**Kick-off memo: solar straw-barrier layer**

Our sand-control station lays straw checkerboards by hand, and the crews cannot keep up. Our own workshop will build ten machines a year for them: a radio-driven, solar-assisted wheeled vehicle that lays woven straw mat in rows. The middle of the mat goes into the sand and both edges stand up as a low fence.

**The work**
- Mat rolls: 395 mm diameter, 525 mm wide, 60 mm core hole, up to 6 kg. The mat is 40 mm thick, and loose stalks stick out 50 mm at each end.
- Press the mat's middle at least 120 mm deep, leave edges at least 100 mm high, and push sand back against them. Allow 400 N of pressing force.
- Lay at 0.5 m/s or faster. Total draught is about 240 N, at a grip of 0.4.
- Cut the mat at the row's end without hand tools. Allow 1,000 N.
- Lower the working tools within 20 s. Raised, they clear the sand by 50 mm.
- Turn within a 3 m radius at the middle of the rear axle.
- Pass buried stones 70 mm high, and ground that differs by 60 mm between left and right wheels.

**Limits**
- On its wheels: 2.2 m long, 1.2 m wide, 1.4 m high, to suit our trailer. 130 kg with a roll.
- 24 V, 1.5 hours at a mean 320 W per charge. It carries our stock 50 W panel, 670 x 540 x 25 mm, for topping up.
- Air to 45 °C, blown sand and straw dust.

**People**
- One emergency stop beside the roll and one where the mat is cut. Either cuts every drive. Lost radio does so within 1 s.
- Crews repair it with hand tools, and must be able to test every drive with the wheels off the floor.

Processes and suppliers are open.

**Design reasoning**

Positions are x forward from the rear posts and z up from the floor, with the machine on its stands.

**1. Grip decides the drive**

I estimate 117 kg with a roll, centred at x = 630. The rear axle is at x = 107 and the front at x = 1,432. At work the sand pushes up 400 N at x = 293.
- Front wheels: (1,148 x 523 - 400 x 186) / 1,325 = 397 N.
- Rear wheels: 1,148 - 400 - 397 = 351 N.

Rear drive alone pulls 0.4 x 351 = 140 N against 240 N of draught, so it loses. All four wheels pull about 299 N. Weight is useful here: at 102 kg the same sum gives only 240 N.

**2. Where a 395 mm roll can go**

A low roll at the front shortens the mat's path. Between the tyres there is almost no room for its 625 mm with loose stalks once they steer 30°. Ahead of the tyres it makes the machine 1,925 + 395 = 2,320 mm long, over the limit.

The roll therefore sits on top of a rear tower. The mat slides forward down a chute, runs down a belt under a pinch roller, drops through a throat, and turns back under the machine to the pressing point.

The frame is 32 pieces of 30 mm slotted aluminium rail with M6 slot nuts. A welded frame would need a jig, and could not be adjusted or repaired with hand tools.

**3. Pressing without stopping**

A stamping blade would have to travel with the mat or stop the machine. A rolling disc does neither and needs no motor.
- The disc is 400 mm across, of 4 mm wear steel, with blunt teeth. Its lever swings 32° and takes the edge 136 mm below the tyres' plane.
- Pressing needs 400 N x 0.358 m = 143 N m. The 2,500 N actuator on its shortest arm gives 2,500 x 0.104 = 260 N m. Its self-locking screw holds the depth.
- The disc hangs in a hinged fork. A 1,200 N gas spring on a 75 mm arm holds 1,200 x 75 / 243 = 370 N at the disc. With the weight of disc and fork it gives way at about 410 N, and the disc can rise 78 mm.
- Two angled blades behind it push the sand back, almost 40 mm deep. The press lever lifts them, so they need no actuator.

**4. Wheels that follow the ground**

- The front axle is a 30 x 40 x 2 steel tube that rocks 4° each way: 960 x tan 4° = 67 mm between the tyres. A fixed axle would tilt the frame, and the disc with it.
- The rear wheels hang on trailing arms of 40 x 30 x 1.5 tube. With the disc raised, a 347 N wheel load bends the tube at its rear damper bolt by 347 x 0.535 = 186 N m, about 80 MPa. That leaves almost a factor of three for knocks in S235.
- The damper's preload carries 1,430 x 72.5 / 688 = 151 N at each wheel. The pressing disc leaves 351 / 2 = 176 N on each wheel, and roughly 100 N of that is the wheel's and arm's own weight. The arms therefore lie on their droop stops and the depth stays defined.

**5. Drive and steering**

- With the disc raised, each rear wheel carries about 347 N and can use 347 x 0.4 x 0.225 = 31 N m. A 60:1 worm gearmotor straight on the axle gives 26 N m at 50 rpm, which is too weak and too fast. A 2:1 chain makes it 50 N m at 25 rpm, or 0.59 m/s.
- Chain pull is 50 / 0.0456 = 1,100 N, modest for an 06B chain. The axle turns in two sealed 6204 bearings.
- The front wheels have 30 N m geared hub motors, which leave the steering free of shafts.
- A 500 N actuator turns the right knuckle, and a tie rod turns the left. At the worse lock its arm is 78 mm: 39 N m. Two front tyres scrubbing at 95 mm need about 0.4 x 453 x 0.095 = 17 N m.

**6. Feeding and cutting loose straw**

- The chute slopes only 22° to 28°, so I do not rely on sliding. The belt runs at 0.60 m/s, just above ground speed, and the pinch roller's 33 mm nip grips the 40 mm mat.
- Felt washers brake the roll with about 0.5 N m, so it does not overrun. Near the core that is 0.5 / 0.03 = 17 N of mat pull. The belt motor gives 1.8 / 0.027 = 67 N.
- A knife slanted one way pushes its carrier sideways. A hollow V cuts from both edges inward, and the side forces cancel. Its 100 mm stroke takes the root 6 mm past the fixed edge.
- Knife and fixed blade are ground O1 steel with a 0.05 mm gap. Two horns on the knife never leave the fixed blade, so it cannot catch on closing.
- A clear hood and a lower guard cover the throat. It stays open where the mat enters and leaves. An arm could reach the knife there, so each opening needs a guard that cuts the contactor's coil first, even in an empty throat, where a flap set to pass the 40 mm mat would pass a hand too. The guard's kind and its distance from the knife have to be worked out, and loose straw may trip it.

**7. Power, stops and cables**

- Traction takes about 240 x 0.59 / 0.53 = 267 W. A 24 V, 20 Ah lithium iron phosphate battery gives 480 / 320 = 1.5 h.
- One contactor feeds every drive. Both stop buttons lie in series with its coil, and the controller opens it after 0.5 s without radio. The rear brakes then fall in.
- Most cables follow the left rails in clips, with loops at the arms and the front axle. Plugs with unlike pin-outs differ in series or number of ways, except those of the stop buttons and the CAN bus. There the CAN leads are too short to reach the wrong socket.

**8. Making ten a year**

No piece earns its own mould or die.
- Rails: stock profile, sawn. Only the conveyor's brace has its core tapped.
- Joining plates, chute, box and lid: 5052 sheet, laser-cut and bent. Holes near bends are drilled afterwards.
- Levers, fork and damper lugs: 6061 plate, laser-cut, with pin holes reamed in a jig.
- Arms, front beam and knuckles: mild steel. Arms and beam are welded, and their bush seats reamed after welding.
- Axles, hubs, rollers and spacers: turned.
- Guides, saddles and pads: acetal, which runs dry in dust.
- Chain cases, box corners and cable clips: sintered PA12.
- Hood and guard: polycarbonate, bent hot.
- Bought: motors, actuators, dampers, gas spring, wheels, bearings, panel, battery, electrical modules and four scissor jacks.
- Boards for the jacks: 20 mm plywood, sawn.

**9. Assembly and service**

1. Build the frame on the jacks, with mast and spines.
2. Build both trailing arms on the bench, hang them, and push the common pivot shaft through.
3. Fit the press lever, gas spring, disc and closing blades.
4. Fit the front beam, cutter, knuckles and steering.
5. Lower in the conveyor, then fit hood, chute and pinch roller.
6. Fit control box, battery, stops and cables, then struts and panel. Close the box.
7. Bolt on the wheels and drop in the roll.

Chain cases split without removing the wheel. The belt opens at its lacing, and the reel lifts out after two wing screws.

**10. Check against the brief**

- Depth 120 mm: met, 136 mm. Edges 100 mm: met, 525 / 2 - 136 = 126 mm.
- Sand pushed back: to be tested. The blades' spring gives only 12 N m, or 28 N at their lower edge.
- Pressing 400 N: missed in the cold, and to be tested when warm. The relief holds about 410 N at 20 °C. The gas spring's share of 370 N falls by about 370 / 293 = 1.3 N per degree, so below about 12 °C the disc gives way under 400 N. A stronger spring must be chosen for the coldest working day, which the station has to name. It may be thicker, so the room between the lever's plates must be checked as well as the strength of fork and lever.
- Speed: 0.59 m/s at rated motor speed, to be tested in sand.
- Draught: 299 N against 240 N, an estimate to be tested.
- Cutting 1,000 N: missed. It equals the actuator's rating, with no margin for friction in the guides. A stronger actuator must be chosen and its mounts checked. To be tested on damp mat.
- Lowering: met without steering, 63 mm at 4 mm/s is 16 s. Steering pauses it, and one sweep from lock to lock adds 100 / 30 = 3.3 s, so this case must be timed.
- Raised clearance: met on firm ground, about 55 mm under the closing blades at full bump. To be tested in soft sand, where tyres that sink more than 5 mm use up the margin.
- Turning: met, 1,325 / tan 30° + 385 = 2,680 mm at most.
- Stones: missed where they sit firmly. The disc's 78 mm rise is enough, but a 70 mm stone meets it 49° ahead of its lowest point (cos 49° = 130 / 200). There the fork yields at 410 x 243 / 108 = 920 N, which pushes back with 920 x sin 49° = 700 N against 299 N of grip. The fork's pivot and the disc's size must be worked out anew.
- Uneven ground: met with 67 mm where one axle's ground slopes. Missed where front and rear slope opposite ways by 60 mm each: a wheel can lift. The front axle must rock 7.3° each way (60 / 960 + 60 / 930 = 0.127 rad); the room for its beam, tyres and cables has to be worked out.
- Size: met, 1,925 x 1,070 x about 1,250 mm with the front wheels straight.
- Mass: the budget is 110 kg, 8 kg of it jacks. The pieces add up to nearer 117 kg without jacks. Within 130 kg, to be weighed.
- Running time: 1.5 h with no reserve, to be tested. The pack fades with age, so a larger one is needed.
- 45 °C: missed when every actuator runs at once. I estimate some motor bridges 1 to 10 °C over their limits. The controller therefore runs the actuators one at a time, and lets steering interrupt the others so that the machine can always be steered. This is to be tested at 45 °C, and slows the row's end.
- Stops: met. Lost radio: set to 0.5 s, to be tested.
- Stock panel and roll: met. The bars suit the 670 x 540 mm panel, and the roll's 625 mm goes between saddles 666 mm apart. Not shown for the loose stalks, which must fold into a 536 mm throat: lead-ins have to be worked out.
- Hand tools: met for the bolted frame. Missed for pressed bearings and welded arms, which go to the workshop: the station must be asked whether complete spare units would do.
- Blown sand and straw dust: to be tested.
- Testing off the floor: met. The wheels hang over 100 mm clear. With the jacks straight on the floor, the press would lack its last 2°: fully lowered, the disc reaches 10 mm below the floor. Four 20 mm boards therefore come with the jacks and go under them for this test, which leaves the disc 20 - 10 = 10 mm clear. The model leaves the boards out, so they must be added to its parts list.

One more trade-off: the travelling load uses about 70% of the rear suspension's 44 mm, which leaves some 13 mm for bumps.

Six needs are still missed, and the model that follows has no remedy for them: guarding the knife's openings, ground that slopes opposite ways at front and rear, pressing with 400 N in the cold, firm stones, cutting with 1,000 N, and field repair of bearings and arms. Please hold its release until the knife's openings, the front axle, the gas spring, the disc's fork, the cutter's actuator, the battery and the stalks' lead-ins are put right, and the station has answered on repairs. The controller's program can follow before delivery.

design.py (build123d, millimetres) builds the pieces and their assembly, and ends with product, the parts list, where each made piece names the folder of its shop programs. Its other words: bodies: what moves as one, the first standing still; joins: how the copies of a body hold; joints: a tree, each at 0 in the pose drawn; stops: copies that meet at the end of a range; loops: pins that close a linkage; couples: gears, screws, belts and cables; followers: pushed along until they touch; springs: their two ends; cables: drawn only; order: each copy with the way it comes from, and how far; show: about six seconds of the product at work; digs: goes into the ground; carries: the load of its use; yearly: how many are made in a year; spec: the ratings, loads, sizes and flows of such a product; drives: what moves each axis; tools: tool points with their payload. Part 1 of 5:

FILE: design.py
"""Straw checkerboard layer, standing on four jacks. x points forward, y to the left, x = 0 at the rear tower posts."""
import math
from contextlib import contextmanager

from build123d import *


# ---------------------------------------------------------------- frame
RAIL, HALF = 30, 15  # slotted profile 30 x 30, slot 8, for M6 hammer nuts
SLOT, LIP, SLOT_ROOM, SLOT_DEPTH, RAIL_CORE = 8.2, 2, 16.5, 9, 6.8
SIDE_Y = 365  # middle of the two side frames
INNER, OUTER = SIDE_Y - HALF, SIDE_Y + HALF
BASE_Z, DECK_Z, TOP_Z = 405, 480, 1165
BASE_LOW, BASE_TOP = BASE_Z - HALF, BASE_Z + HALF
TOWER_X, POST_X, FRONT_X, BASE_REAR_X = 660, 890, 1015, 290
POST_TOP, MID_RAIL_Z, CHUTE_RAIL_Z, PANEL_RAIL_Z = 865, 720, 960, 827
MAST_X, MAST_TOP = -30, 1100
SPINE_Y, SPINE_END = 45, 1420
BRACKET, BRACKET_WIDE, BRACKET_WALL, BRACKET_HOLE = 30, 28, 4, 18
JOINER, JOINER_PITCH, STRAP_PITCH = 4, 30, 37.5
GUSSET_BOLTS_X, GUSSET_BOLTS_Y, NOSE_PITCH = (1020, 1060, 1100), (85, 130, 175), 45
CLEAR = {3: 3.4, 4: 4.5, 5: 5.5, 6: 6.6, 8: 9, 10: 11, 12: 12.5}  # holes for screws
SINK = 13.44  # the head of a countersunk screw M6, ISO 10642
CLINCH = {3: 4.2, 4: 5.4, 5: 6.4}  # holes for self-clinching standoffs and nuts
PITCH = {3: 0.5, 4: 0.7, 5: 0.8, 6: 1, 8: 1.25, 10: 1.5, 12: 1.75, 16: 2}
JACK_X, JACK_SCREW_Z = (-15, 868), 190

# ---------------------------------------------------------------- solar panel
PANEL_EDGE, PANEL_TILT = (915, 895), 41.5  # upper edge of the glass side
PANEL_WIDE, PANEL_LONG, PANEL_THICK, PANEL_RIM = 670, 540, 25, 9
CELL_WIDE, CELL_LONG, CELL_GAP = 156, 52, 3
PANEL_BAR, PANEL_BARS, PANEL_BOLT_Y, STRUT_LONG = 6, (90, 450), 320, 530

# ---------------------------------------------------------------- wheels
TRACK_Y, FRONT_TRACK_Y, WHEEL_PCD, WHEEL_TURN = 465, 480, 100, 12  # rims with 4 x M10 on a 100 circle, 50 pilot
FRONT_TYRE, FRONT_BEAD, REAR_TYRE, REAR_BEAD, TYRE_WIDE, RIM_WIDE = 435, 202, 450, 254, 106, 66  # 4.00-8 and 4.00-10
RIM_FACE, RIM_DISC, LUGS, LUG_HIGH, SHOULDER_RIBS = 13, 3, 14, 15, 120
HUB_FLANGE_Y = TRACK_Y + RIM_FACE - 8

# ---------------------------------------------------------------- rear suspension and drive
PIVOT, ARM_LONG, ARM_DROOP, ARM_Y = (795, 445), 695, 8, 322.5
ARM_HIGH, ARM_WIDE, ARM_WALL, ARM_PLATE, LUG_PLATE = 40, 30, 1.5, 4, 5
LUG_BOLTS, ARM_SLEEVE = ((-80, 0), (-160, 0)), 14
SLEEVE_HOLE, WELD_CHAMFER = ARM_SLEEVE + 0.1, ARM_SLEEVE + 2.5
TUBE_LONG, TUBE_DROOP, CASE_RISE, MOTOR_TURN = 645, 3, 28, -25  # arm and chain case lie behind the base rail
CHEEK, CHEEK_GAP, PIVOT_D = 5, 45, 16
CHEEK_BOLTS, CHEEK_BLOCK = [(x, BASE_Z - PIVOT[1]) for x in (-100, -30, 25)], (75, 22)  # behind the base rail
HORN, DAMPER_LONG, DAMPER_SLANT, SPRING_FROM, SPRING_LONG = (3, 84), 165, 32.5, 32, 100
PIN_HOLE = 8.1  # reamed for 8 mm shoulder screws
BUMP_STOP, BUFFER, HOUSING_D, HOUSING_PCD, HOUSING_END = 44, 15, 57, 74, 400  # of the stop, only the buffer is rubber
CHAIN_PITCH, CHAIN_ROLLER, CHAIN_LINKS, SMALL_TEETH, BIG_TEETH, CHAIN_SPAN = 9.525, 6.35, 60, 15, 30, 177.1  # 06B-1
SPROCKET_LONG, TOOTH_WIDE, SPROCKET_GAP, MOTOR_BOLT, POST_D = 25, 5.3, 4, 18, 12
CASE_POSTS = [(20, -60), (CHAIN_SPAN - 50, -46), (CHAIN_SPAN - 50, 46), (20, 60)]
DRIVE_Y = ARM_Y - ARM_WIDE / 2 - ARM_PLATE  # inner face of the drive plate

# ---------------------------------------------------------------- front axle
FRONT_AXLE_X, FRONT_AXLE_Z, KINGPIN_Y, BEAM, BEAM_HIGH, BEAM_WALL = 1432, 362, 385, 30, 40, 2
KNUCKLE, KNUCKLE_GAP, KNUCKLE_WIDE, KNUCKLE_WEB = 6, 88, 38, 25
HUB_BOLT, HUB_PILOT = (32, 14), 16  # the hub motor's flange
TIE_EYE, STEER_EYE, STEER_MID, STEER_LOCK = (-97, 15), (-104, 12), 255.5, (-30, 27.3)  # from the right kingpin; the locks are the ends of the actuator's stroke
CLAMP_PLATE, CLAMP_HALF, CLAMP_X, CLAMP_BOLTS_X, ROCK = 6, 62, (1334, 1488), (1345, 1371, 1400), 4  # the beam rocks so far each way
ROD_END, ROD_END_IN = 42, 14
CLEVIS, CLEVIS_GAP, CLEVIS_BOLT = 4, 20, 21  # the forks round the actuators' eyes

# ---------------------------------------------------------------- cutter
KNIFE, KNIFE_HALF, KNIFE_TIP_X, KNIFE_RAKE, KNIFE_BACK_X, KNIFE_BEVEL, KNIFE_PLAY = 5, 290, 965, 41, 1057, 30, 0.05
THROAT_Y, HORN_X = 268, 893  # outside the throat, the knife's two horns reach so far under the fixed blade
BLADE_EDGE, BLADE_HALF, BLADE_BEVEL, PAD, PAD_BOLTS_Y = 22, 328, 60, (56, 32), (298, 317)  # the fixed blade, from its screws; the pads' length and height
KNIFE_BOLT_X, KNIFE_BOLTS_Y, CUT_STROKE = 1045, (-240, -80, 80, 240), 100
CARRIER, CARRIER_HALF, STIFFENER, TONGUE_HALF, TONGUE_END_X = 6, 262, 20, 38, 1243
GUIDE_X, GUIDE_LONG, GUIDE_HIGH, GUIDE_BOLTS = 1059, 120, 52, (20, 100)
CUT_EYE_X, ACTUATOR_SHUT, ANCHOR_BLOCK = 1145, 205, (30, 58, 14)
CARRIER_TOP = BASE_LOW - 2 * KNIFE - KNIFE_PLAY
MAT_BAR_D, MAT_BAR_OUT, MAT_BAR_Z = 20, 18, 364  # it stands 6 proud of the fixed blade's edge
GUARD_Z, GUARD_D, HANGER = 340, 14, 4
SHIELD, SHIELD_BEND = 2, 4  # the polycarbonate of hood and guard
HOOD_N, HOOD_FROM, HOOD_X, HOOD_BOLTS = 82, 124, 962, ((150, 46), (290, 46))  # over and along the belt; the hood ends behind the open knife's edge
GUARD_KNEE, GUARD_SLOPE, GUARD_LONG, GUARD_END_X = (972, 314), 18, 190, 1085
DEFLECTOR, DEFLECTOR_BOLTS_Y = 3, (190, 290)

# ---------------------------------------------------------------- press and sand closers
LEVER_PIVOT, LEVER_TAIL, LEVER_DROP = (-65, 585), (-115, -15), 32
FORK_PIVOT, DISC_AT, LIFT_PIN, KNEE_AT, KNEE_TURN = (272, -218), (513, -145), (126, -72), (241, -94), -24  # from the lever's pivot
FORK_Y, FORK_HORN, FORK_HORN_TURN, DISC_RELIEF, KNEE_BOLT = 23.5, 75, 72, 18, 18  # the fork gives way against a gas spring
LEVER, LEVER_GAP, PRESS_EYE_Z, PRESS_SHUT, MAST_ARM, MAST_ARM_BOLTS = 6, 32.4, 970, 255, 5, (720, 900, 1085)
DISC_D, DISC, DISC_NOTCHES, DISC_PCD = 400, 4, 24, 80
BLOCK_DEEP, BLOCK_BOLT, BLOCK_TIE = 40, 32, 75  # the pivot block; the tie bolt joins it to the mast arms
CLOSER_X, CLOSER_SHAFT, PILLOW_HIGH, PILLOW_BOLT = 198, 15, 22, 31.5
CLOSER_Z = DECK_Z + HALF + PILLOW_HIGH
CLOSER, CLOSER_Y, CLOSER_DROP, CLOSER_REACH, BLADE_LONG, BLADE_HIGH, BLADE_TURN = 3, 220, 32, 434, 190, 80, 50  # blades
CLOSER_ARM, CLOSER_ARM_LONG, CLOSER_TRAIL, CLOSER_BEND = (40, 20), 415, 19, -165  # as they hang at work
TONGUE_Y, SLEEVE_D, LIFT_SLEEVE = 32.5, 15, 20
CRANK, CRANK_TURN, SPRING_ANCHOR, SPRING_Y = 70, 46, (MAST_X, 635), 25  # the spring that holds the closers down

# ---------------------------------------------------------------- conveyor, chute and roll
HEAD_ROLLER, BELT_SLOPE, BELT_SPAN = (582, 690), 41, 340
ROLLER_D, ROLLER_HALF, BELT, BELT_HALF, SIDE_PLATE_Y, SIDE_PLATE = 50, 256, 2, 267, 270, 6
BEARING_BLOCK, BLOCK_TAIL, TAKE_UP, BLOCK_SLOTS = 12, 56, 10, ((-36, -10), (-36, 10))
LUG_S, LUG_BOLT, BED_BOLTS, SENSOR_AT, TORQUE_AT = 244, 13, ((70, 12), (195, 12)), (45, 44), (48, 0)  # along and over the belt
STANDOFF_Z, BED, BED_HALF, BED_FROM, BED_TO = 725, 1.5, 258, 55, 232
CHUTE, CHUTE_HALF, CHUTE_BOLT_Y, CHUTE_KNEE_X, CHUTE_END_X, CHUTE_SLOPES, BRACE_X = 1.5, 268, 150, 380, 578, (22, 28), 510
PINCH_Z, PINCH_OUT, PINCH_D, PINCH_SHAFT, PINCH_BLOCK, PINCH_FOOT, PINCH_BOLT, PINCH_ENDS = 686, 33, 40, 15, 20, 8, 42, (-445, 390)  # the nip is 33, and is set in the posts' slots
APRON_RISE, APRON_HALF, APRON_NOSE = 19, 266, 14  # over the cross rail
ROLL_AT, ROLL_D, ROLL_HALF, ROLL_CORE, MAT, MAT_END_X = (300, 1168), 395, 262, 60, 40, 561
TUFT, TUFTS = 48, 40  # loose stalks at each end of the roll
SPINDLE_D, SPINDLE_WALL, SADDLE, SADDLE_BOLT, SADDLE_LEAD, KEEPER_X, KEEPER_IN = 20, 3, 17, 28, 5, 17.5, 10.5
FELT, FELT_SQUEEZE, FELT_BACK, WAVE = 3, 0.3, 3, 6.3  # the reel's brake: felt, its steel washer, and a wave spring as fitted

# ---------------------------------------------------------------- electrics
BATTERY_AT, BATTERY, TRAY, TIE_ROD_GAP = (-45, 230), (120, 160, 230), 3, 5.2
BOX_AT, BOX, BOX_WALL, LID_LIP = (1117, 115), (160, 380, 78), 2, 22  # control box
RELIEF, SEAL, SEAL_FREE = 2 * BOX_WALL + 0.5, 1, 1.25  # the notch at its corners; the rings under its glands, squeezed and free
FOAM, GASKET, LID_GAP = 4, 2.7, 2  # the lid's gasket, free and squeezed; the lid's lips stand off the walls on the clinch nuts
BOX_BOLT_X, LID_BOLT_X, LID_BOLT_DOWN = 45, 60, 8
BOARD, BOARD_THICK, BOARD_CORNER, BOARD_HOLE, BOARD_Y, BOARD_UP = (144, 134), 1.6, 3, (66, 61), -115, 12
MODULES = {"Traction driver": ((48, 56, 30), [(-38, -8), (38, -8)]), "Solar charger": ((44, 50, 22), [(-46, 68)]), "Contactor": ((40, 40, 42), [(8, 68)]),
           "Fuse holder": ((24, 50, 18), [(56, 118)]), "Fuse block": ((104, 40, 24), [(-22, 138)])}  # size and places in the box
SIDE_GLANDS = {"right drive": (16, -56, 20), "left drive": (16, -26, 20), "stop": (12, 2, 20), "press": (12, 28, 20), "panel": (12, 56, 20), "sensor": (12, -52, 50),
               "conveyor": (12, -26, 50), "front stop": (12, 0, 50), "battery minus": (12, 26, 50), "battery plus": (12, 52, 50)}  # thread, x, z
FRONT_GLANDS = {"cutter": (12, -15, 50), "steering": (12, -115, 28), "right hub": (12, -128, 50), "left hub": (12, -102, 50)}  # thread, y, z
PLUGS = {"supply": (-46, 54), "control": (-46, 40), "right drive": (-22, 54), "left drive": (0, 54), "conveyor": (22, 54), "press": (44, 54), "cutter": (54, 22), "steering": (46, -10),
         "right driver": (-60, 32), "left driver": (-60, 14), "stop": (-60, -2), "coil": (-60, -16), "sensor": (-60, -32), "front stop": (-60, -47),
         "right hub": (46, -52), "left hub": (46, -40)}  # on the board
CONTROL_PITCH = 3.96  # the control rail's plug, JST VH
RADIO_AT, RADIO_SOCKET = (-6, -14), (6, 7.6, 2.4)  # the radio module on the board, and its U.FL socket
ISOLATOR_AT, AERIAL_AT, STOP_Z, FRONT_STOP_Y, STOP_TRAVEL = (122, 42), (-20, 53), 1010, 20, 5
LANE, CLIP_FOOT, CLIPS_X, DECK_CLIPS_X, POST_CLIPS_Z = 17, 4, (540, 740, 960), (110, 280, 390), (620, 850)  # the cables run so far off the left rails
P_CLIP, P_BAND, LEFT_DRIVE_X, HUB_CLIP_X, TIES_Y = 14, 1.5, 849, 1385, (225, 305)  # a P-clip's cable lies so far beside its screw

X, Y, Z = Vector(1, 0, 0), Vector(0, 1, 0), Vector(0, 0, 1)
UP = (Align.CENTER, Align.CENTER, Align.MIN)
DOWN = (Align.CENTER, Align.CENTER, Align.MAX)


def sin(degrees):
    return math.sin(math.radians(degrees))


def cos(degrees):
    return math.cos(math.radians(degrees))


def tan(degrees):
    return math.tan(math.radians(degrees))


def turned_by(point, degrees):
    return (point[0] * cos(degrees) - point[1] * sin(degrees), point[0] * sin(degrees) + point[1] * cos(degrees))


def plus(a, b, times=1):
    return (a[0] + times * b[0], a[1] + times * b[1])


def on_conveyor(x, z):
    """A point of the side view, along and over the line of the belt rollers."""
    return turned_by(plus((x, z), HEAD_ROLLER, -1), BELT_SLOPE)


def on_slope(s, n=0):
    return plus(HEAD_ROLLER, turned_by((s, n), -BELT_SLOPE))


def chute_z(x):
    """Height of the chute's sliding face."""
    start = HALF + 3
    return CHUTE_RAIL_Z + HALF + CHUTE - (min(max(x, start), CHUTE_KNEE_X) - start) * tan(CHUTE_SLOPES[0]) - max(x - CHUTE_KNEE_X, 0) * tan(CHUTE_SLOPES[1])


def strut_z(x):
    """Height of the panel struts' centre line."""
    return PANEL_EDGE[1] - (x - PANEL_EDGE[0]) * tan(PANEL_TILT) - (PANEL_THICK + PANEL_BAR + HALF) / cos(PANEL_TILT)


def strut_post_long(x):
    return strut_z(x) - HALF / cos(PANEL_TILT) - BASE_TOP - RAIL


NOSE_POST_X = (strut_z(0) - BASE_TOP - HALF - 2 * STRAP_PITCH) / tan(PANEL_TILT)  # where the nose plate reaches from the spine to the strut
REAR_AXLE = plus(PIVOT, turned_by((-ARM_LONG, 0), ARM_DROOP))
DAMPER_FOOT = plus(PIVOT, HORN)
DAMPER_HEAD = plus(DAMPER_FOOT, turned_by((-DAMPER_LONG, 0), -DAMPER_SLANT))
LUG_EYE = turned_by(plus(DAMPER_HEAD, PIVOT, -1), -TUBE_DROOP)
MOTOR_AT = plus(REAR_AXLE, turned_by((CHAIN_SPAN, 0), CASE_RISE))
BUMP = ARM_DROOP - math.degrees(math.asin((PIVOT[1] - (DECK_Z - HALF - BUMP_STOP - HOUSING_D / 2)) / ARM_LONG))
BRACE_AT = plus((BRACE_X, chute_z(BRACE_X)), turned_by((0, -CHUTE - HALF), -CHUTE_SLOPES[1]))
CLAMP_LOW = BASE_TOP - CLAMP_PLATE
BEAM_Z = CLAMP_LOW - CLAMP_HALF * tan(ROCK) - BEAM_HIGH / 2 / cos(ROCK)  # rocked, the beam meets the clamp plate's edge
BEAM_TOP = BEAM_Z + BEAM_HIGH / 2
KINGPIN_TOP, HUB_MOTOR_Y = BEAM_TOP + 5, KINGPIN_Y + KNUCKLE_WEB + KNUCKLE
STEER_ANCHOR, CUT_ANCHOR_X = (FRONT_AXLE_X + STEER_EYE[0], STEER_EYE[1] - KINGPIN_Y + STEER_MID), CUT_EYE_X + ACTUATOR_SHUT
TIE_HALF = KINGPIN_Y - TIE_EYE[1] - ROD_END + ROD_END_IN
HORN_PIN = plus(FORK_PIVOT, turned_by((FORK_HORN, 0), FORK_HORN_TURN))
KNEE_BOLTS = [plus(KNEE_AT, turned_by((s * KNEE_BOLT, 0), KNEE_TURN)) for s in (-1, 1)]
CRANK_PIN = plus((CLOSER_X, CLOSER_Z), turned_by((CRANK, 0), CRANK_TURN))

REAR_AXLE_STEPS = [(20.01, 125), (27, 40), (20, 45.5), (16, 25.5)], []  # 6204 seats, shoulder, hub seat, M16
HOUSING_STEPS = [(HOUSING_D, 38), (90, 8), (HOUSING_D, 50.5)], [(46.98, 14), (41, 68.5), (46.98, 14)]
REAR_HUB_STEPS = [(44, 30), (124, 8), (50, 8)], [(20.03, 46)]
ROCKER_BOSS_STEPS = [(24.9, KNUCKLE_GAP - 2.4)], [(16, KNUCKLE_GAP - 2.4)]
PIVOT_BOSS_STEPS = [(24.9, CHEEK_GAP - 2.4)], [(18, CHEEK_GAP - 2.4)]
DISC_HUB_STEPS = [(40, 20), (100, 8), (40, 8)], [(27.98, 8), (23, 20), (27.98, 8)]  # 6001 seats
DUST_CAP_STEPS = [(16, 1.2), (38, 4.3)], [(12.2, 5.5)]
JOURNAL_STEPS = [(46.59, 12), (ROLLER_D, 3), (16, 17), (12.005, 9)], []  # 0.09 tight in the tube
DRIVE_JOURNAL_STEPS = JOURNAL_STEPS[0][:3] + [(12.005, 59)], []
ROLLER_TUBE_STEPS = [(ROLLER_D, 2 * ROLLER_HALF)], [(46.5, 13), (46, 2 * ROLLER_HALF - 26), (46.5, 13)]
CORE_PLUG_STEPS = [(ROLL_CORE, 37), (76, 5), (42, 54)], [(SPINDLE_D + 0.2, 96)]
COLLAR_STEPS = [(20, 2), (28, 12)], [(PINCH_SHAFT + 0.1, 14)]
CLOSER_HUB_STEPS = [(24, CLOSER_ARM[1] + 1), (32, 21)], [(CLOSER_SHAFT + 0.1, CLOSER_ARM[1] + 22)]
KNOB_STEPS = [(34, 18)], [(PINCH_SHAFT + 0.1, 18)]
SPACERS = {"Rear bearing spacer": (27, 20.2, 68.5), "Sprocket spacer": (27, 20.2, SPROCKET_GAP), "Arm sleeve": (ARM_SLEEVE, 8.2, ARM_WIDE), "Bump spacer": (25, 6.6, BUMP_STOP - BUFFER),
           "Disc bearing spacer": (16, 12.2, 20), "Case spacer": (POST_D, 6.6, CHEEK_GAP), "Conveyor standoff": (16, 6.6, INNER - SIDE_PLATE_Y - SIDE_PLATE),
           "Bed spacer": (10, 5.5, SIDE_PLATE_Y - BED_HALF), "Clevis post": (POST_D, 6.6, CLEVIS_GAP), "Long clevis post": (POST_D, 6.6, CLEVIS_GAP + 5),
           "Lift sleeve": (LIFT_SLEEVE, 12.2, 15), "Eye spacer": (18, 12.2, 11),
           "Spacer 5": (SLEEVE_D, 8.2, 5), "Spacer 6": (SLEEVE_D, 8.2, 6), "Spacer 15": (SLEEVE_D, 8.2, 15)}  # outside, bore, length
BARS = {"Pivot shaft": (PIVOT_D, 2 * INNER, 8, 20), "Tie rod": (14, 2 * TIE_HALF, 8, 22), "Guard bar": (GUARD_D, 2 * (INNER - HANGER), 6, 14), "Mat bar": (MAT_BAR_D, 2 * THROAT_Y, 8, 22),
        "Pinch shaft": (PINCH_SHAFT, PINCH_ENDS[1] - PINCH_ENDS[0], None, 0)}  # diameter, length, thread in each end and its depth
CLOSER_SHAFT_STEPS = [(CLOSER_SHAFT, 2 * OUTER + 6)], []
SPINDLE_STEPS = [(SPINDLE_D, 2 * INNER - 2)], [(SPINDLE_D - 2 * SPINDLE_WALL, 2 * INNER - 2)]
AXLE_TAP, BRACE_TAP, KEEPER_TAP = (8, 18), (8, 20), (5, 16)  # thread and depth
BLOCK_BORE, PINCH_BORE = [(27.98, 8), (22, BEARING_BLOCK - 8)], [(26, PINCH_BLOCK - 9), (31.94, 9)]  # seats for a 6001 and a 6002
AXLE_KEYS = ((12.5, 20), (188, 36))  # middle and length of the 6 x 6 keys, DIN 6885
JOURNAL_KEY = (69, 20)  # 4 x 4
AXLE_KEY_FLOOR, HUB_KEYWAY, JOURNAL_KEY_FLOOR = 6.5, 12.8, 3.5  # from the axis


# ================================================================ outlines
def outline(*corners):
    """A face through corners (x, y) or (x, y, radius)."""
    points, ends, edges = [Vector(c[0], c[1]) for c in corners], [], []
    for k, corner in enumerate(corners):
        p, radius = points[k], corner[2] if len(corner) > 2 else 0
        a, b = (points[k - 1] - p).normalized(), (points[(k + 1) % len(points)] - p).normalized()
        half = a.get_angle(b) / 2
        back = radius / tan(half)
        ends.append((p + a * back, p + b * back))
        if radius:
            edges.append(Edge.make_three_point_arc(ends[-1][0], p + (a + b).normalized() * (radius / sin(half) - radius), ends[-1][1]))
    edges += [Edge.make_line(p[1], q[0]) for p, q in zip(ends, ends[1:] + ends[:1]) if (p[1] - q[0]).length > 1e-6]
    return facing_up(Face(Wire(edges)))


def facing_up(face):
    return face if face.normal_at().Z > 0 else -face


def hull(*circles):
    """The face inside a belt that runs anticlockwise round circles (x, y, radius)."""
    def rim(circle, heading):
        return Vector(circle[0] + circle[2] * sin(heading), circle[1] - circle[2] * cos(heading))

    pairs, edges = list(zip(circles, circles[1:] + circles[:1])), []
    headings = [math.degrees(math.atan2(b[1] - a[1], b[0] - a[0]) + math.asin((a[2] - b[2]) / math.dist(a[:2], b[:2]))) for a, b in pairs]
    for k, (a, b) in enumerate(pairs):
        middle = headings[k - 1] + (headings[k] - headings[k - 1]) % 360 / 2
        edges += [Edge.make_three_point_arc(rim(a, headings[k - 1]), rim(a, middle), rim(a, headings[k])), Edge.make_line(rim(a, headings[k]), rim(b, headings[k]))]
    return facing_up(Face(Wire(edges)))


def strip(points, thick, radius):
    """The section of a bent sheet: one of its faces runs through the points, the metal lies on their left; radius is inside the bends that have none of their own."""
    p = [Vector(*q[:2]) for q in points]
    ways = [(b - a).normalized() for a, b in zip(p, p[1:])]
    near, far = [], []
    for k, q in enumerate(p):
        a, b, inside = ways[max(k - 1, 0)], ways[min(k, len(ways) - 1)], points[k][2] if len(points[k]) > 2 else radius
        turn, out = a.cross(b).Z, q + Z.cross(a + b) * (thick / (1 + a.dot(b)))
        near.append((q.X, q.Y, (inside + thick * (turn > 0)) * (abs(turn) > 1e-9)))
        far.append((out.X, out.Y, (inside + thick * (turn < 0)) * (abs(turn) > 1e-9)))
    return outline(*near, *far[::-1])


def flank(steps, sign, edge=0.5):
    """(radius, z) along the outside (sign 1) or the bore (-1) of a turned piece, with a lead-in at each outer corner."""
    points, z = [], 0
    for k, (d, long) in enumerate(steps):
        r = d / 2
        before, after = [sign * (r - steps[j][0] / 2) > 2 * edge if 0 <= j < len(steps) else True for j in (k - 1, k + 1)]
        points += [(r - sign * edge, z), (r, z + edge)] if before else [(r, z)]
        z += long
        points += [(r, z - edge), (r - sign * edge, z)] if after else [(r, z)]
    return points


def half_section(outside, inside):
    out = flank(outside, 1)
    return Plane.XZ * outline(*out, *(flank(inside, -1)[::-1] if inside else [(0, out[-1][1]), (0, 0)]))


def bore_section(steps):
    """A bearing seat and its shoulder, with a lead-in at the seat's mouth."""
    (first, deep), (second, rest) = steps
    a, b, top = first / 2, second / 2, deep + rest
    mouth = [(a + 0.5, 0), (a, 0.5), (a, deep), (b, deep), (b, top)] if a > b else [(a, 0), (a, deep), (b, deep), (b, top - 0.5), (b + 0.5, top)]
    return Plane.XZ * outline((0, 0), *mouth, (0, top))


def at(point, z=Z, x=None):
    """A place whose z axis, and x axis if it matters, point as given."""
    z = Vector(z).normalized()
    if x is None:
        x = X if abs(z.X) < 1e-6 else Y.cross(z)
    return Location(Plane(origin=Vector(point), x_dir=x, z_dir=z))


def tap_drill(size):
    return round(size - PITCH[size] + 0.01, 1)


def tapped_hole(size, depth):
    """A blind thread going down from z = 0, with the tap drill running on under it."""
    r, floor = tap_drill(size) / 2, depth + 3 * PITCH[size]
    return Solid.revolve(Plane.XZ * outline((0, 0), (size / 2, 0), (size / 2, -depth), (r, -depth), (r, -floor), (0, -floor - r / tan(59))), 360, Axis.Z)


def across(radius):
    """A set screw's way through a hub: from the axis outward along +x."""
    return Solid.make_cylinder(radius, 60, Plane.YZ)


# ================================================================ frame
def rail_corners():
    """The rim of the slotted section, and the voids in its four corners."""
    face, floor = HALF - LIP, HALF - SLOT_DEPTH
    slot = [(SLOT / 2, HALF), (SLOT / 2, face), (SLOT_ROOM / 2, face), (SLOT_ROOM / 2, floor + 3.3), (SLOT_ROOM / 2 - 3.3, floor)]
    side = [(HALF, HALF, 2), *slot, *[(-x, y) for x, y in slot[::-1]]]
    void = [(9.6, 9.6, 0.5), (13.6, 9.6, 0.5), (13.6, 13.6, 0.6), (9.6, 13.6, 0.5)]
    rim, *voids = [[(*turned_by(p, a), *p[2:]) for a in angles for p in corners] for corners, angles in [(side, range(0, 360, 90))] + [(void, [a]) for a in range(0, 360, 90)]]
    return rim, voids


def rail_section():
    rim, voids = rail_corners()
    return Face(outline(*rim).outer_wire(), [outline(*void).outer_wire() for void in voids] + [Wire.make_circle(RAIL_CORE / 2)])


def make_rail(long, start=0, end=0):
    """A rail along z from 0; start and end are mitres, in degrees."""
    with BuildPart() as rail:
        extrude(Pos(0, 0, -RAIL) * rail_section(), long + 2 * RAIL, dir=Z)
        split(bisect_by=Plane((0, 0, 0), z_dir=(-sin(start), 0, cos(start))), keep=Keep.TOP)
        split(bisect_by=Plane((0, 0, long), z_dir=(-sin(end), 0, cos(end))), keep=Keep.BOTTOM)
    return rail.part


def make_base_rail():
    return make_rail(FRONT_X + HALF - BASE_REAR_X)


def make_side_rail():
    return make_rail(TOWER_X - RAIL)


def make_cross_rail():
    return make_rail(2 * INNER)


def make_rear_post():
    return make_rail(TOP_Z + HALF - BASE_LOW)


def make_tower_post():
    return make_rail(TOP_Z + HALF - BASE_TOP)


def make_rear_beam():
    return make_rail(2 * OUTER)


def make_panel_post():
    return make_rail(POST_TOP - BASE_TOP)


def make_packer():
    return make_rail(DECK_Z - BASE_Z - RAIL)


def make_mast():
    return make_rail(MAST_TOP - BASE_TOP)


def make_spine():
    return make_rail(SPINE_END - FRONT_X + HALF)


def make_centre_post():
    return make_rail(strut_post_long(FRONT_X), end=-PANEL_TILT)


def make_nose_post():
    return make_rail(strut_post_long(NOSE_POST_X), end=-PANEL_TILT)


def make_panel_strut():
    return make_rail(STRUT_LONG, start=-PANEL_TILT)


def make_head_brace():
    with BuildPart() as brace:
        add(make_rail(2 * SIDE_PLATE_Y))
        with Locations(at((0, 0, 0), -Z), at((0, 0, 2 * SIDE_PLATE_Y))):
            Cylinder(BRACE_TAP[0] / 2, BRACE_TAP[1], align=DOWN, mode=Mode.SUBTRACT)  # the core is tapped
    return brace.part


def make_corner_bracket():
    with BuildPart() as bracket:
        extrude(Plane.XZ * outline((0, 0), (BRACKET, 0), (BRACKET, BRACKET_WALL), (BRACKET_WALL, BRACKET), (0, BRACKET)), BRACKET_WIDE / 2, both=True)
        with Locations((BRACKET_WALL, 0, BRACKET_WALL)):
            Box(BRACKET, BRACKET_WIDE - 5, BRACKET, align=(Align.MIN, Align.CENTER, Align.MIN), mode=Mode.SUBTRACT)  # leaves the two ribs
        with BuildSketch(Plane.XY, Plane((0, 0, 0), x_dir=Z, z_dir=X)):
            with Locations(((HALF + BRACKET_HOLE) / 2, 0)):
                SlotCenterToCenter(BRACKET_HOLE - HALF, CLEAR[6])
        extrude(amount=BRACKET_WALL, mode=Mode.SUBTRACT)
    return bracket.part


CORNER_HOLES = [(JOINER_PITCH, 0), (2 * JOINER_PITCH, 0), (0, JOINER_PITCH), (0, 2 * JOINER_PITCH)]
TEE_HOLES = [(-JOINER_PITCH, 0), (JOINER_PITCH, 0), (0, JOINER_PITCH), (0, 2 * JOINER_PITCH)]


def make_corner_plate():
    end = 2 * JOINER_PITCH + HALF
    with BuildPart() as plate:
        extrude(outline((-HALF, -HALF, 3), (end, -HALF, 3), (end, HALF, 3), (HALF, HALF, 4), (HALF, end, 3), (-HALF, end, 3)), JOINER)
        with Locations(*CORNER_HOLES):
            Hole(CLEAR[6] / 2)
    return plate.part


def make_tee_plate():
    wing, end = JOINER_PITCH + HALF, 2 * JOINER_PITCH + HALF
    half = [(wing, -HALF, 3), (wing, HALF, 3), (HALF + 8, HALF, 4), (HALF, end, 3)]
    with BuildPart() as plate:
        extrude(outline(*half, *[(-x, y, r) for x, y, r in half[::-1]]), JOINER)
        with Locations(*TEE_HOLES):
            Hole(CLEAR[6] / 2)
    return plate.part


def make_strap():
    with BuildPart() as strap:
        with BuildSketch():
            SlotCenterToCenter(2 * STRAP_PITCH, 26)
        extrude(amount=JOINER)
        with GridLocations(STRAP_PITCH, 1, 3, 1):
            Hole(CLEAR[6] / 2)
    return strap.part


NOSE_HOLES = [(0, 0), (0, STRAP_PITCH), (0, 2 * STRAP_PITCH), plus((0, 2 * STRAP_PITCH), turned_by((-NOSE_PITCH, 0), -PANEL_TILT)), (-NOSE_PITCH, 0)]


def make_nose_plate():
    """It ties strut, nose post and spine together; the origin is on the spine's slot, under the post."""
    with BuildPart() as plate:
        extrude(hull(*[(*p, 13) for p in NOSE_HOLES[:1] + NOSE_HOLES[2:]]), JOINER)
        with Locations(*NOSE_HOLES):
            Hole(CLEAR[6] / 2)
    return plate.part


def make_spine_gusset_left():
    """It lies on the front rail, z = 0, and is folded up against the spine's outer side."""
    side, back, front, far = SPINE_Y + HALF, FRONT_X - HALF + 2, GUSSET_BOLTS_X[-1] + 14, GUSSET_BOLTS_Y[-1] + 14
    with BuildPart() as gusset:
        extrude(Plane.YZ.offset(back) * strip([(side, 27), (side, 0), (side + 14, 0)], JOINER, JOINER), front - back, dir=X)
        extrude(outline((back, side + 14), (front, side + 14), (FRONT_X + HALF, far, 6), (back, far, 4)), JOINER)
        with Locations(*[(FRONT_X, y, JOINER) for y in GUSSET_BOLTS_Y], *[at((x, side + JOINER, HALF), Y) for x in GUSSET_BOLTS_X]):
            Hole(CLEAR[6] / 2, JOINER)
    return gusset.part


def make_spine_gusset_right():
    with BuildPart() as gusset:
        add(make_spine_gusset_left())
        mirror(about=Plane.XZ, mode=Mode.REPLACE)
    return gusset.part


def make_scissor_jack():
    """A car jack, wound right up; its screw runs out along +x."""
    top, knee = BASE_LOW, JACK_SCREW_Z
    with BuildPart() as jack:
        extrude(outline((-68, -40, 6), (0, -28, 90), (68, -40, 6), (68, 40, 6), (0, 28, 90), (-68, 40, 6)), 4)
        extrude(Plane.XZ * outline((-62, 4), (62, 4), (40, 20, 30), (34, 48, 8), (-34, 48, 8), (-40, 20, 30)), 21, both=True)
        for way in (-1, 1):
            for z, half in ((30, 18), (top - 34, 15.5)):  # lower and upper arms, pressed channels
                ends = [(way * 21, z), (way * 34, knee)]
                extrude(Plane.XZ * hull((*ends[0], 16), (*ends[1], 19)), half, both=True)
                extrude(Plane.XZ * hull((way * 12, (3 * z + knee) / 4, 14), (way * 20, (z + 5 * knee) / 6, 18)), half - 3, both=True, mode=Mode.SUBTRACT)
            with Locations(*[at((way * x, 0, z), Y) for x, z in ((34, knee), (21, 32), (21, top - 34))]):
                Cylinder(6, 47)  # trunnions and rivets
        extrude(Plane.XZ * outline((-38, top - 52, 8), (38, top - 52, 8), (38, top - 18, 8), (26, top), (-26, top), (-38, top - 18, 8)), 19, both=True)
        with Locations(at((-66, 0, knee), X)):
            Cylinder(6, 375, align=UP)
            Cylinder(11, 14, align=UP)  # thrust bearing
        with Locations(at((-78, 0, knee), Y)):
            Cylinder(15, 8)  # eye for the crank
            Cylinder(7, 8, mode=Mode.SUBTRACT)
    return jack.part


# ================================================================ solar panel: z is square to the glass, x runs down the slope from the upper edge
def make_panel_bar():
    with BuildPart() as bar:
        with BuildSketch():
            RectangleRounded(RAIL, PANEL_WIDE - 4, 3)
        extrude(amount=PANEL_BAR)
        with Locations(*[(0, s * y) for s in (-1, 1) for y in (SPINE_Y, PANEL_BOLT_Y)]):
            Hole(CLEAR[6] / 2)
    return bar.part


def make_panel_frame():
    with BuildPart() as frame:
        with Locations((PANEL_LONG / 2, 0, 0)):
            Box(PANEL_LONG, PANEL_WIDE, PANEL_THICK, align=DOWN)
            Box(PANEL_LONG - 2 * PANEL_RIM, PANEL_WIDE - 2 * PANEL_RIM, 4, mode=Mode.SUBTRACT)
            Box(PANEL_LONG - 50, PANEL_WIDE - 50, PANEL_THICK, align=DOWN, mode=Mode.SUBTRACT)
        with Locations((PANEL_LONG / 2, 0, -2)):
            Box(PANEL_LONG - 4, PANEL_WIDE - 4, PANEL_THICK - 4, align=DOWN, mode=Mode.SUBTRACT)
        with Locations(*[(x, s * PANEL_BOLT_Y, -PANEL_THICK) for x in PANEL_BARS for s in (-1, 1)]):
            Cylinder(4.5, 11, align=UP)  # rivet nuts M6
            Cylinder(3, 11, align=UP, mode=Mode.SUBTRACT)
        with Locations(*[Pos(PANEL_LONG / 2 * (1 + a), b * PANEL_WIDE / 2) * Rot(0, 0, 45 * a * b) for a in (-1, 1) for b in (-1, 1)]):
            Box(4 * PANEL_RIM, 0.6, 1, mode=Mode.SUBTRACT)  # the seams of the mitres
    return frame.part


def make_panel_laminate():
    with BuildPart() as laminate:
        with Locations((PANEL_LONG / 2, 0, -2)):
            Box(PANEL_LONG - 5, PANEL_WIDE - 5, 4, align=DOWN)
        with Locations((170, 200, -6)):
            Box(60, 80, 16, align=DOWN)  # junction box
    return laminate.part


def make_panel_cells():
    """Twelve pseudo-square wafers, each cut in three."""
    with BuildPart() as cells:
        with BuildSketch(Plane.XY.offset(-2)):
            with Locations((PANEL_LONG / 2 - 4, 0)):
                with GridLocations(3 * (CELL_LONG + CELL_GAP), CELL_WIDE + CELL_GAP, 3, 4):
                    add(make_wafer())
                with GridLocations(CELL_LONG + CELL_GAP, 1, 8, 1):
                    Rectangle(CELL_GAP, PANEL_WIDE, mode=Mode.SUBTRACT)
        extrude(amount=0.6)
    return cells.part


def make_wafer():
    a, b, cut = (3 * CELL_LONG + 2 * CELL_GAP) / 2, CELL_WIDE / 2, 8
    return outline((a, b - cut), (a - cut, b), (cut - a, b), (-a, b - cut), (-a, cut - b), (cut - a, -b), (a - cut, -b), (a, cut - b))


# ================================================================ wheels: z points outward from the tyre's middle
def tyre_section(bead, crown, wall=0):
    """The outside of a tyre, or with a wall, the air inside it."""
    r, w, h = bead / 2 - wall, TYRE_WIDE / 2 - wall, RIM_WIDE / 2 - wall
    half = [(r, h), (bead / 2 + 15, h), (bead / 2 + 34, w, 26 - wall), (crown - wall - 6, w, 34 - wall)]
    return Plane.XZ * outline(*[(p[0], -p[1], *p[2:]) for p in half], (crown - wall + 0.6, 0, 60), *half[::-1])


def make_front_tyre():
    r = FRONT_TYRE / 2
    with BuildPart() as tyre:
        revolve(tyre_section(FRONT_BEAD, r), Axis.Z)
        with BuildSketch(Plane.XZ):
            with Locations(*[(r - abs(z) / 8, z) for z in (-24, -8, 8, 24)]):
                Rectangle(9, 3.5)  # road tread
        revolve(axis=Axis.Z, mode=Mode.SUBTRACT)
        with Locations((0, 0, -TYRE_WIDE / 2), (0, 0, TYRE_WIDE / 2)):
            with PolarLocations(r - 9, SHOULDER_RIBS):
                Box(22, 3.5, 26, mode=Mode.SUBTRACT)  # notches between the shoulders' ribs
        with BuildSketch(Plane.XZ):
            with Locations(*[(r - 50, s * (TYRE_WIDE / 2 - 1)) for s in (-1, 1)]):
                Circle(2.5)  # a rib round each side wall
        revolve(axis=Axis.Z)
        revolve(tyre_section(FRONT_BEAD, r, 13), Axis.Z, mode=Mode.SUBTRACT)
    return tyre.part


def make_rear_tyre():
    r, w = REAR_TYRE / 2, TYRE_WIDE / 2
    with BuildPart() as tyre:
        for k in range(2 * LUGS):  # lugs, from alternate sides
            radial, s = Vector(*turned_by((1, 0), k * 180 / LUGS)), (-1) ** k
            plane = Plane(radial * (r - 46), x_dir=Z.cross(radial), z_dir=radial)
            extrude(plane * outline((-33, -6 * s), (-15, -9 * s), (30, (w + 1) * s), (6, (w + 1) * s)), 50)
        revolve(Plane.XZ * outline((0, -w - 3), (r - 5, -w - 3), (r, -18), (r, 18), (r - 5, w + 3), (0, w + 3)), Axis.Z, mode=Mode.INTERSECT)
        revolve(tyre_section(REAR_BEAD, r - LUG_HIGH + 4), Axis.Z)
        revolve(tyre_section(REAR_BEAD, r - LUG_HIGH + 4, 9), Axis.Z, mode=Mode.SUBTRACT)
    return tyre.part


def make_rim(bead, dish):
    """A pressed steel rim; dish is the inner face of its disc, from the bolt seat out to the well."""
    r, h = bead / 2, RIM_WIDE / 2
    with BuildPart() as rim:
        revolve(Plane.XZ * strip([(r + 14, -h - 9), (r + 14, -h), (r, -h), (r, h), (r + 14, h), (r + 14, h + 9)], 2.5, 0.5), Axis.Z)
        revolve(Plane.XZ * strip([(25.15, RIM_FACE), *dish], RIM_DISC, 5), Axis.Z)
        with PolarLocations(WHEEL_PCD / 2, 4):
            Hole(CLEAR[10] / 2)
        with Locations(at((0, 10 - r, 12), (0, 0.3, 1), X)):
            Cylinder(4, 30, align=UP)  # valve
    return rim.part


def make_front_rim():
    return make_rim(FRONT_BEAD, [(66, RIM_FACE), (73, 19), (85, 19), (FRONT_BEAD / 2 - 3.2, 2)])


def make_rear_rim():
    with BuildPart() as rim:
        add(make_rim(REAR_BEAD, [(66, RIM_FACE), (78, 24), (113, 24), (REAR_BEAD / 2 - 3.2, 14)]))
        with BuildSketch(Plane.XY.offset(24 + RIM_DISC)):
            with PolarLocations(96, 6):
                RegularPolygon(7.5, 6)  # the bolts of the split rim
        extrude(amount=6)
    return rim.part


HUB_FACE = FRONT_TRACK_Y + RIM_FACE - HUB_MOTOR_Y  # where the rim seats on the hub motor
HUB_BOLTS = [(a * HUB_BOLT[0], b * HUB_BOLT[1]) for a in (-1, 1) for b in (-1, 1)]


def make_hub_motor_stator():
    """Its flange seats on z = 0, with the cable's entry at +x; the spindle ends in the unit's own nut."""
    pilot = HUB_PILOT / 2 - 0.05
    with BuildPart() as stator:
        revolve(Plane.XZ * outline((0, -5), (pilot, -5), (pilot, 0), (45, 0), (45, 12), (10, 12), (10, 20.2), (64, 20.2), (64, 61.8), (10, 61.8), (10, HUB_FACE + 7.2), (13, HUB_FACE + 7.2),
                                   (13, HUB_FACE + 12), (6, HUB_FACE + 12), (6, HUB_FACE + 29), (0, HUB_FACE + 29)), Axis.Z)
        with BuildSketch(Plane.XY.offset(HUB_FACE + 12)):
            RegularPolygon(9, 6, major_radius=False)
        extrude(amount=13)
        with Locations(*[(y, x) for x, y in HUB_BOLTS]):
            Cylinder(4, 12, align=UP, mode=Mode.SUBTRACT)  # M8
    return stator.part


def make_hub_motor_shell():
    """It holds the planetary gear and the bearings, and carries the rim on a pilot and four studs."""
    with BuildPart() as shell:
        revolve(Plane.XZ * outline((10.05, 14), (75, 14, 5), (75, HUB_FACE - 8, 5), (62, HUB_FACE - 8), (62, HUB_FACE), (25, HUB_FACE), (25, HUB_FACE + 22, 0.5), (21.5, HUB_FACE + 22),
                                   (21.5, HUB_FACE + 7), (10.05, HUB_FACE + 7), (10.05, 62), (66, 62), (66, 20), (10.05, 20)), Axis.Z)
        with Locations((0, 0, HUB_FACE)):
            with PolarLocations(WHEEL_PCD / 2, 4):
                Cylinder(5, 12, align=UP)  # M10
    return shell.part


def make_rear_hub():
    with BuildPart() as hub:
        revolve(half_section(*REAR_HUB_STEPS), Axis.Z)
        with PolarLocations(WHEEL_PCD / 2, 4):
            Hole(5)  # M10, for the bolts that serve as studs
        Box(HUB_KEYWAY, 6, 46, align=(Align.MIN, Align.CENTER, Align.MIN), mode=Mode.SUBTRACT)  # keyway, DIN 6885
    return hub.part


def spacer_steps(name):
    outside, bore, long = SPACERS[name]
    return [(outside, long)], [(bore, long)]


def make_spacer(name):
    with BuildPart() as spacer:
        revolve(half_section(*spacer_steps(name)), Axis.Z)
    return spacer.part


# ================================================================ trailing arms: x forward along the arm, y up, z across
def make_pivot_cheek():
    """Its nose butts on the cross rail's bracket, which sets the pivot holes of both sides in line."""
    tail, row = CHEEK_BOLTS[0]
    nose = POST_X - HALF - BRACKET - PIVOT[0]
    with BuildPart() as cheek:
        extrude(outline((-50, -98, 12), (8, -98, 12), (10, -54, 12), (nose, -54, 3), (nose, -30, 3), (38, -22, 6), (38, 20, 40), (HORN[0] + 15, HORN[1] + 16, 14), (HORN[0] - 13, HORN[1] + 16, 14),
                        (-24, 38, 30), (-62, 8, 20), (-60, row + 13, 8), (tail - 12, row + 13, 10), (tail - 12, row - 13, 10), (-55, row - 13, 6)), CHEEK)
        with Locations((0, 0, CHEEK)):
            CounterSinkHole(PIVOT_D / 2 + 0.05, PIVOT_D / 2 + 1, CHEEK, 90)  # with a lead-in for the shaft
        with Locations(HORN):
            Hole(PIN_HOLE / 2)
        with Locations(*CHEEK_BOLTS):
            Hole(CLEAR[6] / 2)
    return cheek.part


def make_cheek_block():
    """It passes the inner cheek's half of the spring's moment to the outer one."""
    with BuildPart() as block:
        Box(*CHEEK_BLOCK, CHEEK_GAP, align=UP)
        with GridLocations(CHEEK_BOLTS[2][0] - CHEEK_BOLTS[1][0], 1, 2, 1):
            Hole(CLEAR[6] / 2)
    return block.part


def make_bar(diameter, long, thread=None, depth=0):
    """Round bar along z from 0, tapped at both ends if a thread is given."""
    with BuildPart() as bar:
        revolve(half_section([(diameter, long)], []), Axis.Z)
        if thread:
            with Locations(at((0, 0, 0), -Z), at((0, 0, long))):
                add(tapped_hole(thread, depth), mode=Mode.SUBTRACT)
    return bar.part


def make_pivot_shaft():
    return make_bar(*BARS["Pivot shaft"])


def make_arm_tube():
    with BuildPart() as tube:
        with BuildSketch(Plane.YZ.offset(-TUBE_LONG)):
            RectangleRounded(ARM_HIGH, ARM_WIDE, 3)
            RectangleRounded(ARM_HIGH - 2 * ARM_WALL, ARM_WIDE - 2 * ARM_WALL, 3 - ARM_WALL, mode=Mode.SUBTRACT)
        extrude(amount=TUBE_LONG + 22)
        Hole(12.5)
        with Locations(*[at((*p, s * ARM_WIDE / 2), Z * s) for p in LUG_BOLTS for s in (-1, 1)]):
            CounterSinkHole(SLEEVE_HOLE / 2, WELD_CHAMFER / 2, HALF, 90)  # room for the sleeves' welds
    return tube.part


def make_pivot_boss():
    with BuildPart() as boss:
        revolve(half_section(*PIVOT_BOSS_STEPS), Axis.Z)
    return boss.part


def make_damper_lug():
    x, y = LUG_EYE
    with BuildPart() as lug:
        extrude(outline((-178, -16, 8), (-62, -16, 8), (-62, 24, 8), (-122, 52, 30), (x + 15.5, y + 15, 13), (x - 13, y + 15, 13)), LUG_PLATE)
        with Locations(*LUG_BOLTS):
            Hole(4.1)
        with Locations(LUG_EYE):
            Hole(PIN_HOLE / 2)
    return lug.part


def make_axle_plate():
    with BuildPart() as plate:
        extrude(hull((0, 0, 46), (173, -14, 13), (78, 31, 13)), ARM_PLATE)
        Hole(HOUSING_D / 2 + 0.15)
        extrude(hull((68, -5, 17), (112, -11, 8)), ARM_PLATE, mode=Mode.SUBTRACT)
        with PolarLocations(HOUSING_PCD / 2, 4, start_angle=45):
            Hole(CLEAR[6] / 2)
    return plate.part


def case_outline(less=0):
    posts = [(*p, 11 - less) for p in CASE_POSTS]
    return hull((0, 0, 60 - less), *posts[:2], (CHAIN_SPAN, 0, 40 - less), *posts[2:])


def make_drive_plate():
    with BuildPart() as plate:
        extrude(case_outline(), ARM_PLATE)
        Hole(HOUSING_D / 2 + 0.15)
        with Locations(*CASE_POSTS):
            Hole(CLEAR[6] / 2)
    return plate.part

def make_motor_plate():
    with BuildPart() as plate:
        extrude(case_outline(), ARM_PLATE)
        with Locations(*CASE_POSTS):
            Hole(CLEAR[6] / 2)
        with BuildSketch():
            with Locations((CHAIN_SPAN, 0)):
                SlotCenterToCenter(6, 17)  # the gearmotor slides to tension the chain
                with Locations(*[turned_by((MOTOR_BOLT, MOTOR_BOLT), MOTOR_TURN + a) for a in range(0, 360, 90)]):
                    SlotCenterToCenter(6, CLEAR[6])
        extrude(amount=ARM_PLATE, mode=Mode.SUBTRACT)
    return plate.part


CASE_EARS, CASE_EAR = (-67, CHAIN_SPAN + 47), 5


def make_chain_case():
    """One half, which sits on two spacers. The halves come off for the chain and for the gearmotor's bolts."""
    with BuildPart() as case:
        with BuildSketch():
            add(case_outline())
            add(case_outline(2.5), mode=Mode.SUBTRACT)
            with Locations(*CASE_POSTS[2:]):
                Rectangle(POST_D + 4, 8, align=(Align.CENTER, Align.MIN))
                Rectangle(POST_D, 9.5, align=(Align.CENTER, Align.MIN))
                Circle(POST_D / 2 + 0.25, mode=Mode.SUBTRACT)
        extrude(amount=CHEEK_GAP / 2 - 0.3, both=True)
        with Locations(*[at((x, 0, 0), Y) for x in CASE_EARS]):
            Box(16, 16, CASE_EAR, align=UP)
            Hole(CLEAR[4] / 2, CASE_EAR)
        split(bisect_by=Plane.XZ, keep=Keep.BOTTOM)
    return case.part


def make_axle_housing():
    with BuildPart() as housing:
        revolve(half_section(*HOUSING_STEPS), Axis.Z)
        with PolarLocations(HOUSING_PCD / 2, 4, start_angle=45):
            Hole(CLEAR[6] / 2)
    return housing.part


def key_outline(wide, long):
    return hull((0, (wide - long) / 2, wide / 2), (0, (long - wide) / 2, wide / 2))


def make_rear_axle():
    with BuildPart() as axle:
        revolve(half_section(*REAR_AXLE_STEPS), Axis.Z)
        for middle, long in AXLE_KEYS:
            extrude(Plane((AXLE_KEY_FLOOR, 0, middle), x_dir=Y, z_dir=X) * key_outline(6, long), 5, mode=Mode.SUBTRACT)
        with Locations(at((0, 0, 0), -Z)):
            add(tapped_hole(*AXLE_TAP), mode=Mode.SUBTRACT)
    return axle.part


def make_key(wide, long):
    with BuildPart() as key:
        extrude(key_outline(wide, long), wide)
    return key.part


def pitch_radius(teeth):
    return CHAIN_PITCH / 2 / sin(180 / teeth)


def make_sprocket(teeth, bore, hub, key, key_top):
    r = pitch_radius(teeth)
    with BuildPart() as sprocket:
        with BuildSketch():
            Circle(r + 2)
            with PolarLocations(0, teeth):
                add(hull((r, 0, 3.25), (r + 6, 0, 6.2)), mode=Mode.SUBTRACT)
        extrude(amount=TOOTH_WIDE)
        Cylinder(hub / 2, SPROCKET_LONG, align=UP)
        Hole(bore / 2 + 0.02)
        Box(key_top, key, SPROCKET_LONG, align=(Align.MIN, Align.CENTER, Align.MIN), mode=Mode.SUBTRACT)
        if teeth == SMALL_TEETH:
            with Locations((0, 0, 15)):
                add(across(2.5), mode=Mode.SUBTRACT)  # set screw M5, on the key
    return sprocket.part


def make_axle_sprocket():
    return make_sprocket(BIG_TEETH, 20, 40, 6, HUB_KEYWAY)


def make_motor_sprocket():
    return make_sprocket(SMALL_TEETH, 15, 34, 5, 9.8)


def chain_pins():
    """From the back of the axle sprocket, anticlockwise."""
    big, small = pitch_radius(BIG_TEETH), pitch_radius(SMALL_TEETH)
    slant = math.degrees(math.asin((big - small) / CHAIN_SPAN))
    wrap, half = (90 + slant) / 360 * BIG_TEETH, CHAIN_LINKS // 2
    run = half - wrap - (90 - slant) / 360 * SMALL_TEETH
    start, end = turned_by((0, -big), slant), plus((CHAIN_SPAN, 0), turned_by((0, -small), slant))
    low = []
    for k in range(half + 1):
        if k <= wrap:
            low.append(turned_by((-big, 0), k * 360 / BIG_TEETH))
        elif k <= wrap + run:
            low.append(plus(start, plus(end, start, -1), (k - wrap) / run))
        else:
            low.append(plus((CHAIN_SPAN, 0), turned_by((small, 0), (k - half) * 360 / SMALL_TEETH)))
    return low + [(x, -y) for x, y in low[-2:0:-1]]


def make_roller_chain():  # straight side plates, drawn as two bands
    big, small = pitch_radius(BIG_TEETH), pitch_radius(SMALL_TEETH)
    with BuildPart() as chain:
        with BuildSketch(Plane.XY.offset(2.86), Plane.XY.offset(-5.36)):
            add(hull((0, 0, big + 4.1), (CHAIN_SPAN, 0, small + 4.1)))
            add(hull((0, 0, big - 4.1), (CHAIN_SPAN, 0, small - 4.1)), mode=Mode.SUBTRACT)
        extrude(amount=2.5)
        with Locations(*chain_pins()):
            Cylinder(CHAIN_ROLLER / 2, 6)
    return chain.part


def make_traction_motor_right():
    """Worm reducer, motor, brake and encoder cap; the output leaves the mounting face along +z."""
    with BuildPart() as motor:
        with BuildSketch():
            with Locations((0, -7)):
                RectangleRounded(76, 90, 14)
        extrude(amount=-66)
        with Locations(at((36, -28, -38), X)):
            Cylinder(35, 128, align=UP)
            Cylinder(30, 166, align=UP)
            Cylinder(22, 184, align=UP)
        Cylinder(7.55, 50, align=DOWN, mode=Mode.SUBTRACT)
        with GridLocations(2 * MOTOR_BOLT, 2 * MOTOR_BOLT, 2, 2):
            Cylinder(3, 12, align=DOWN, mode=Mode.SUBTRACT)  # M6
    return motor.part


def make_traction_motor_left():
    with BuildPart() as motor:
        add(make_traction_motor_right())
        mirror(about=Plane.XZ, mode=Mode.REPLACE)
    return motor.part


def make_traction_output():
    with BuildPart() as shaft:
        with Locations((0, 0, -49.8)):
            Cylinder(7.5, 94.8, align=UP)
        extrude(Plane((4.5, 0, 33), x_dir=Y, z_dir=X) * key_outline(5, 22), 5)
    return shaft.part


def make_damper_body():
    with BuildPart() as body:
        with Locations(at((0, 0, 0), Y)):
            Cylinder(11, 20)
            Cylinder(7, CHEEK_GAP - 0.4)
        with Locations((0, 0, 6)):
            Cylinder(9, 12, align=UP)
        revolve(Plane.XZ * outline((0, 16), (12, 16), (21, SPRING_FROM - 7), (21, SPRING_FROM), (11, SPRING_FROM), (11, 100), (5.05, 100), (5.05, 94), (8, 94), (8, 40), (0, 40)), Axis.Z)
        with Locations(at((0, 0, 0), Y)):
            Hole(PIN_HOLE / 2)
    return body.part


def make_damper_rod():
    seat = SPRING_FROM + SPRING_LONG
    with BuildPart() as rod:
        revolve(Plane.XZ * outline((0, 86), (7.95, 86), (7.95, 94), (5, 94), (5, seat), (21, seat), (21, seat + 4), (9, seat + 11), (9, DAMPER_LONG - 6), (0, DAMPER_LONG - 6)), Axis.Z)
        with Locations(at((0, 0, DAMPER_LONG), Y)):
            Cylinder(11, 20)
            Cylinder(7, ARM_WIDE - 0.4)
            Hole(PIN_HOLE / 2)
    return rod.part


def make_damper_spring():
    wire, radius, coils = 9, 17, 7
    with BuildPart() as spring:
        with BuildLine() as coil:
            Helix((SPRING_LONG - wire) / coils, SPRING_LONG - wire, radius, center=(0, 0, wire / 2))
        with BuildSketch(Plane(coil.line @ 0, z_dir=coil.line % 0)):
            Circle(wire / 2)
        sweep(is_frenet=True)
    return spring.part


def make_bump_stop():
    """A rubber buffer, whose stud goes through the spacer into the rail."""
    stud = BUMP_STOP - BUFFER + 8
    with BuildPart() as stop:
        revolve(Plane.XZ * outline((0, -stud), (3, -stud), (3, 0), (12.5, 0), (12.5, BUFFER, 2), (0, BUFFER)), Axis.Z)
    return stop.part


# ================================================================ front axle
def make_axle_beam():
    """Along z from its middle; y is up."""
    with BuildPart() as beam:
        with BuildSketch():
            RectangleRounded(BEAM, BEAM_HIGH, 3)
            RectangleRounded(BEAM - 2 * BEAM_WALL, BEAM_HIGH - 2 * BEAM_WALL, 3 - BEAM_WALL, mode=Mode.SUBTRACT)
        extrude(amount=KINGPIN_Y - BEAM / 2, both=True)
        with Locations(at((0, 0, 0), X)):
            Hole(12.5)  # for the rocker boss
    return beam.part


def make_rocker_boss():
    with BuildPart() as boss:
        revolve(half_section(*ROCKER_BOSS_STEPS), Axis.Z)
    return boss.part


def make_rocker_cheek():
    """The origin is on the rocker pin."""
    top = CLAMP_LOW - BEAM_Z
    with BuildPart() as cheek:
        extrude(outline((-32, top), (-9, -15, 14), (9, -15, 14), (32, top)), CLAMP_PLATE)
        Hole(6.05)
    return cheek.part


def make_kingpin_boss():
    with BuildPart() as boss:
        Box(BEAM, BEAM, KNUCKLE_GAP - 2.4, align=UP)
        Hole(8)
    return boss.part


def clevis_holes(point, way):
    """The two posts' holes beside an actuator's pin."""
    return [plus(point, way, s * CLEVIS_BOLT) for s in (-1, 1)]


def make_clamp_plate():
    """It joins the spines' ends, and its long edges are the rocking beam's stops."""
    back, front = CLAMP_X
    with BuildPart() as plate:
        extrude(outline((back, -CLAMP_HALF, 6), (front, -CLAMP_HALF, 12), (front, CLAMP_HALF, 12), (back, CLAMP_HALF, 6)), CLAMP_PLATE)
        with Locations(*[(x, s * SPINE_Y) for x in CLAMP_BOLTS_X for s in (-1, 1)]):
            Hole(CLEAR[6] / 2)
        with Locations((CUT_ANCHOR_X, 0)):
            Hole(PIN_HOLE / 2)
        with Locations(*clevis_holes((CUT_ANCHOR_X, 0), (0, 1))):
            Hole(3)  # M6
    return plate.part
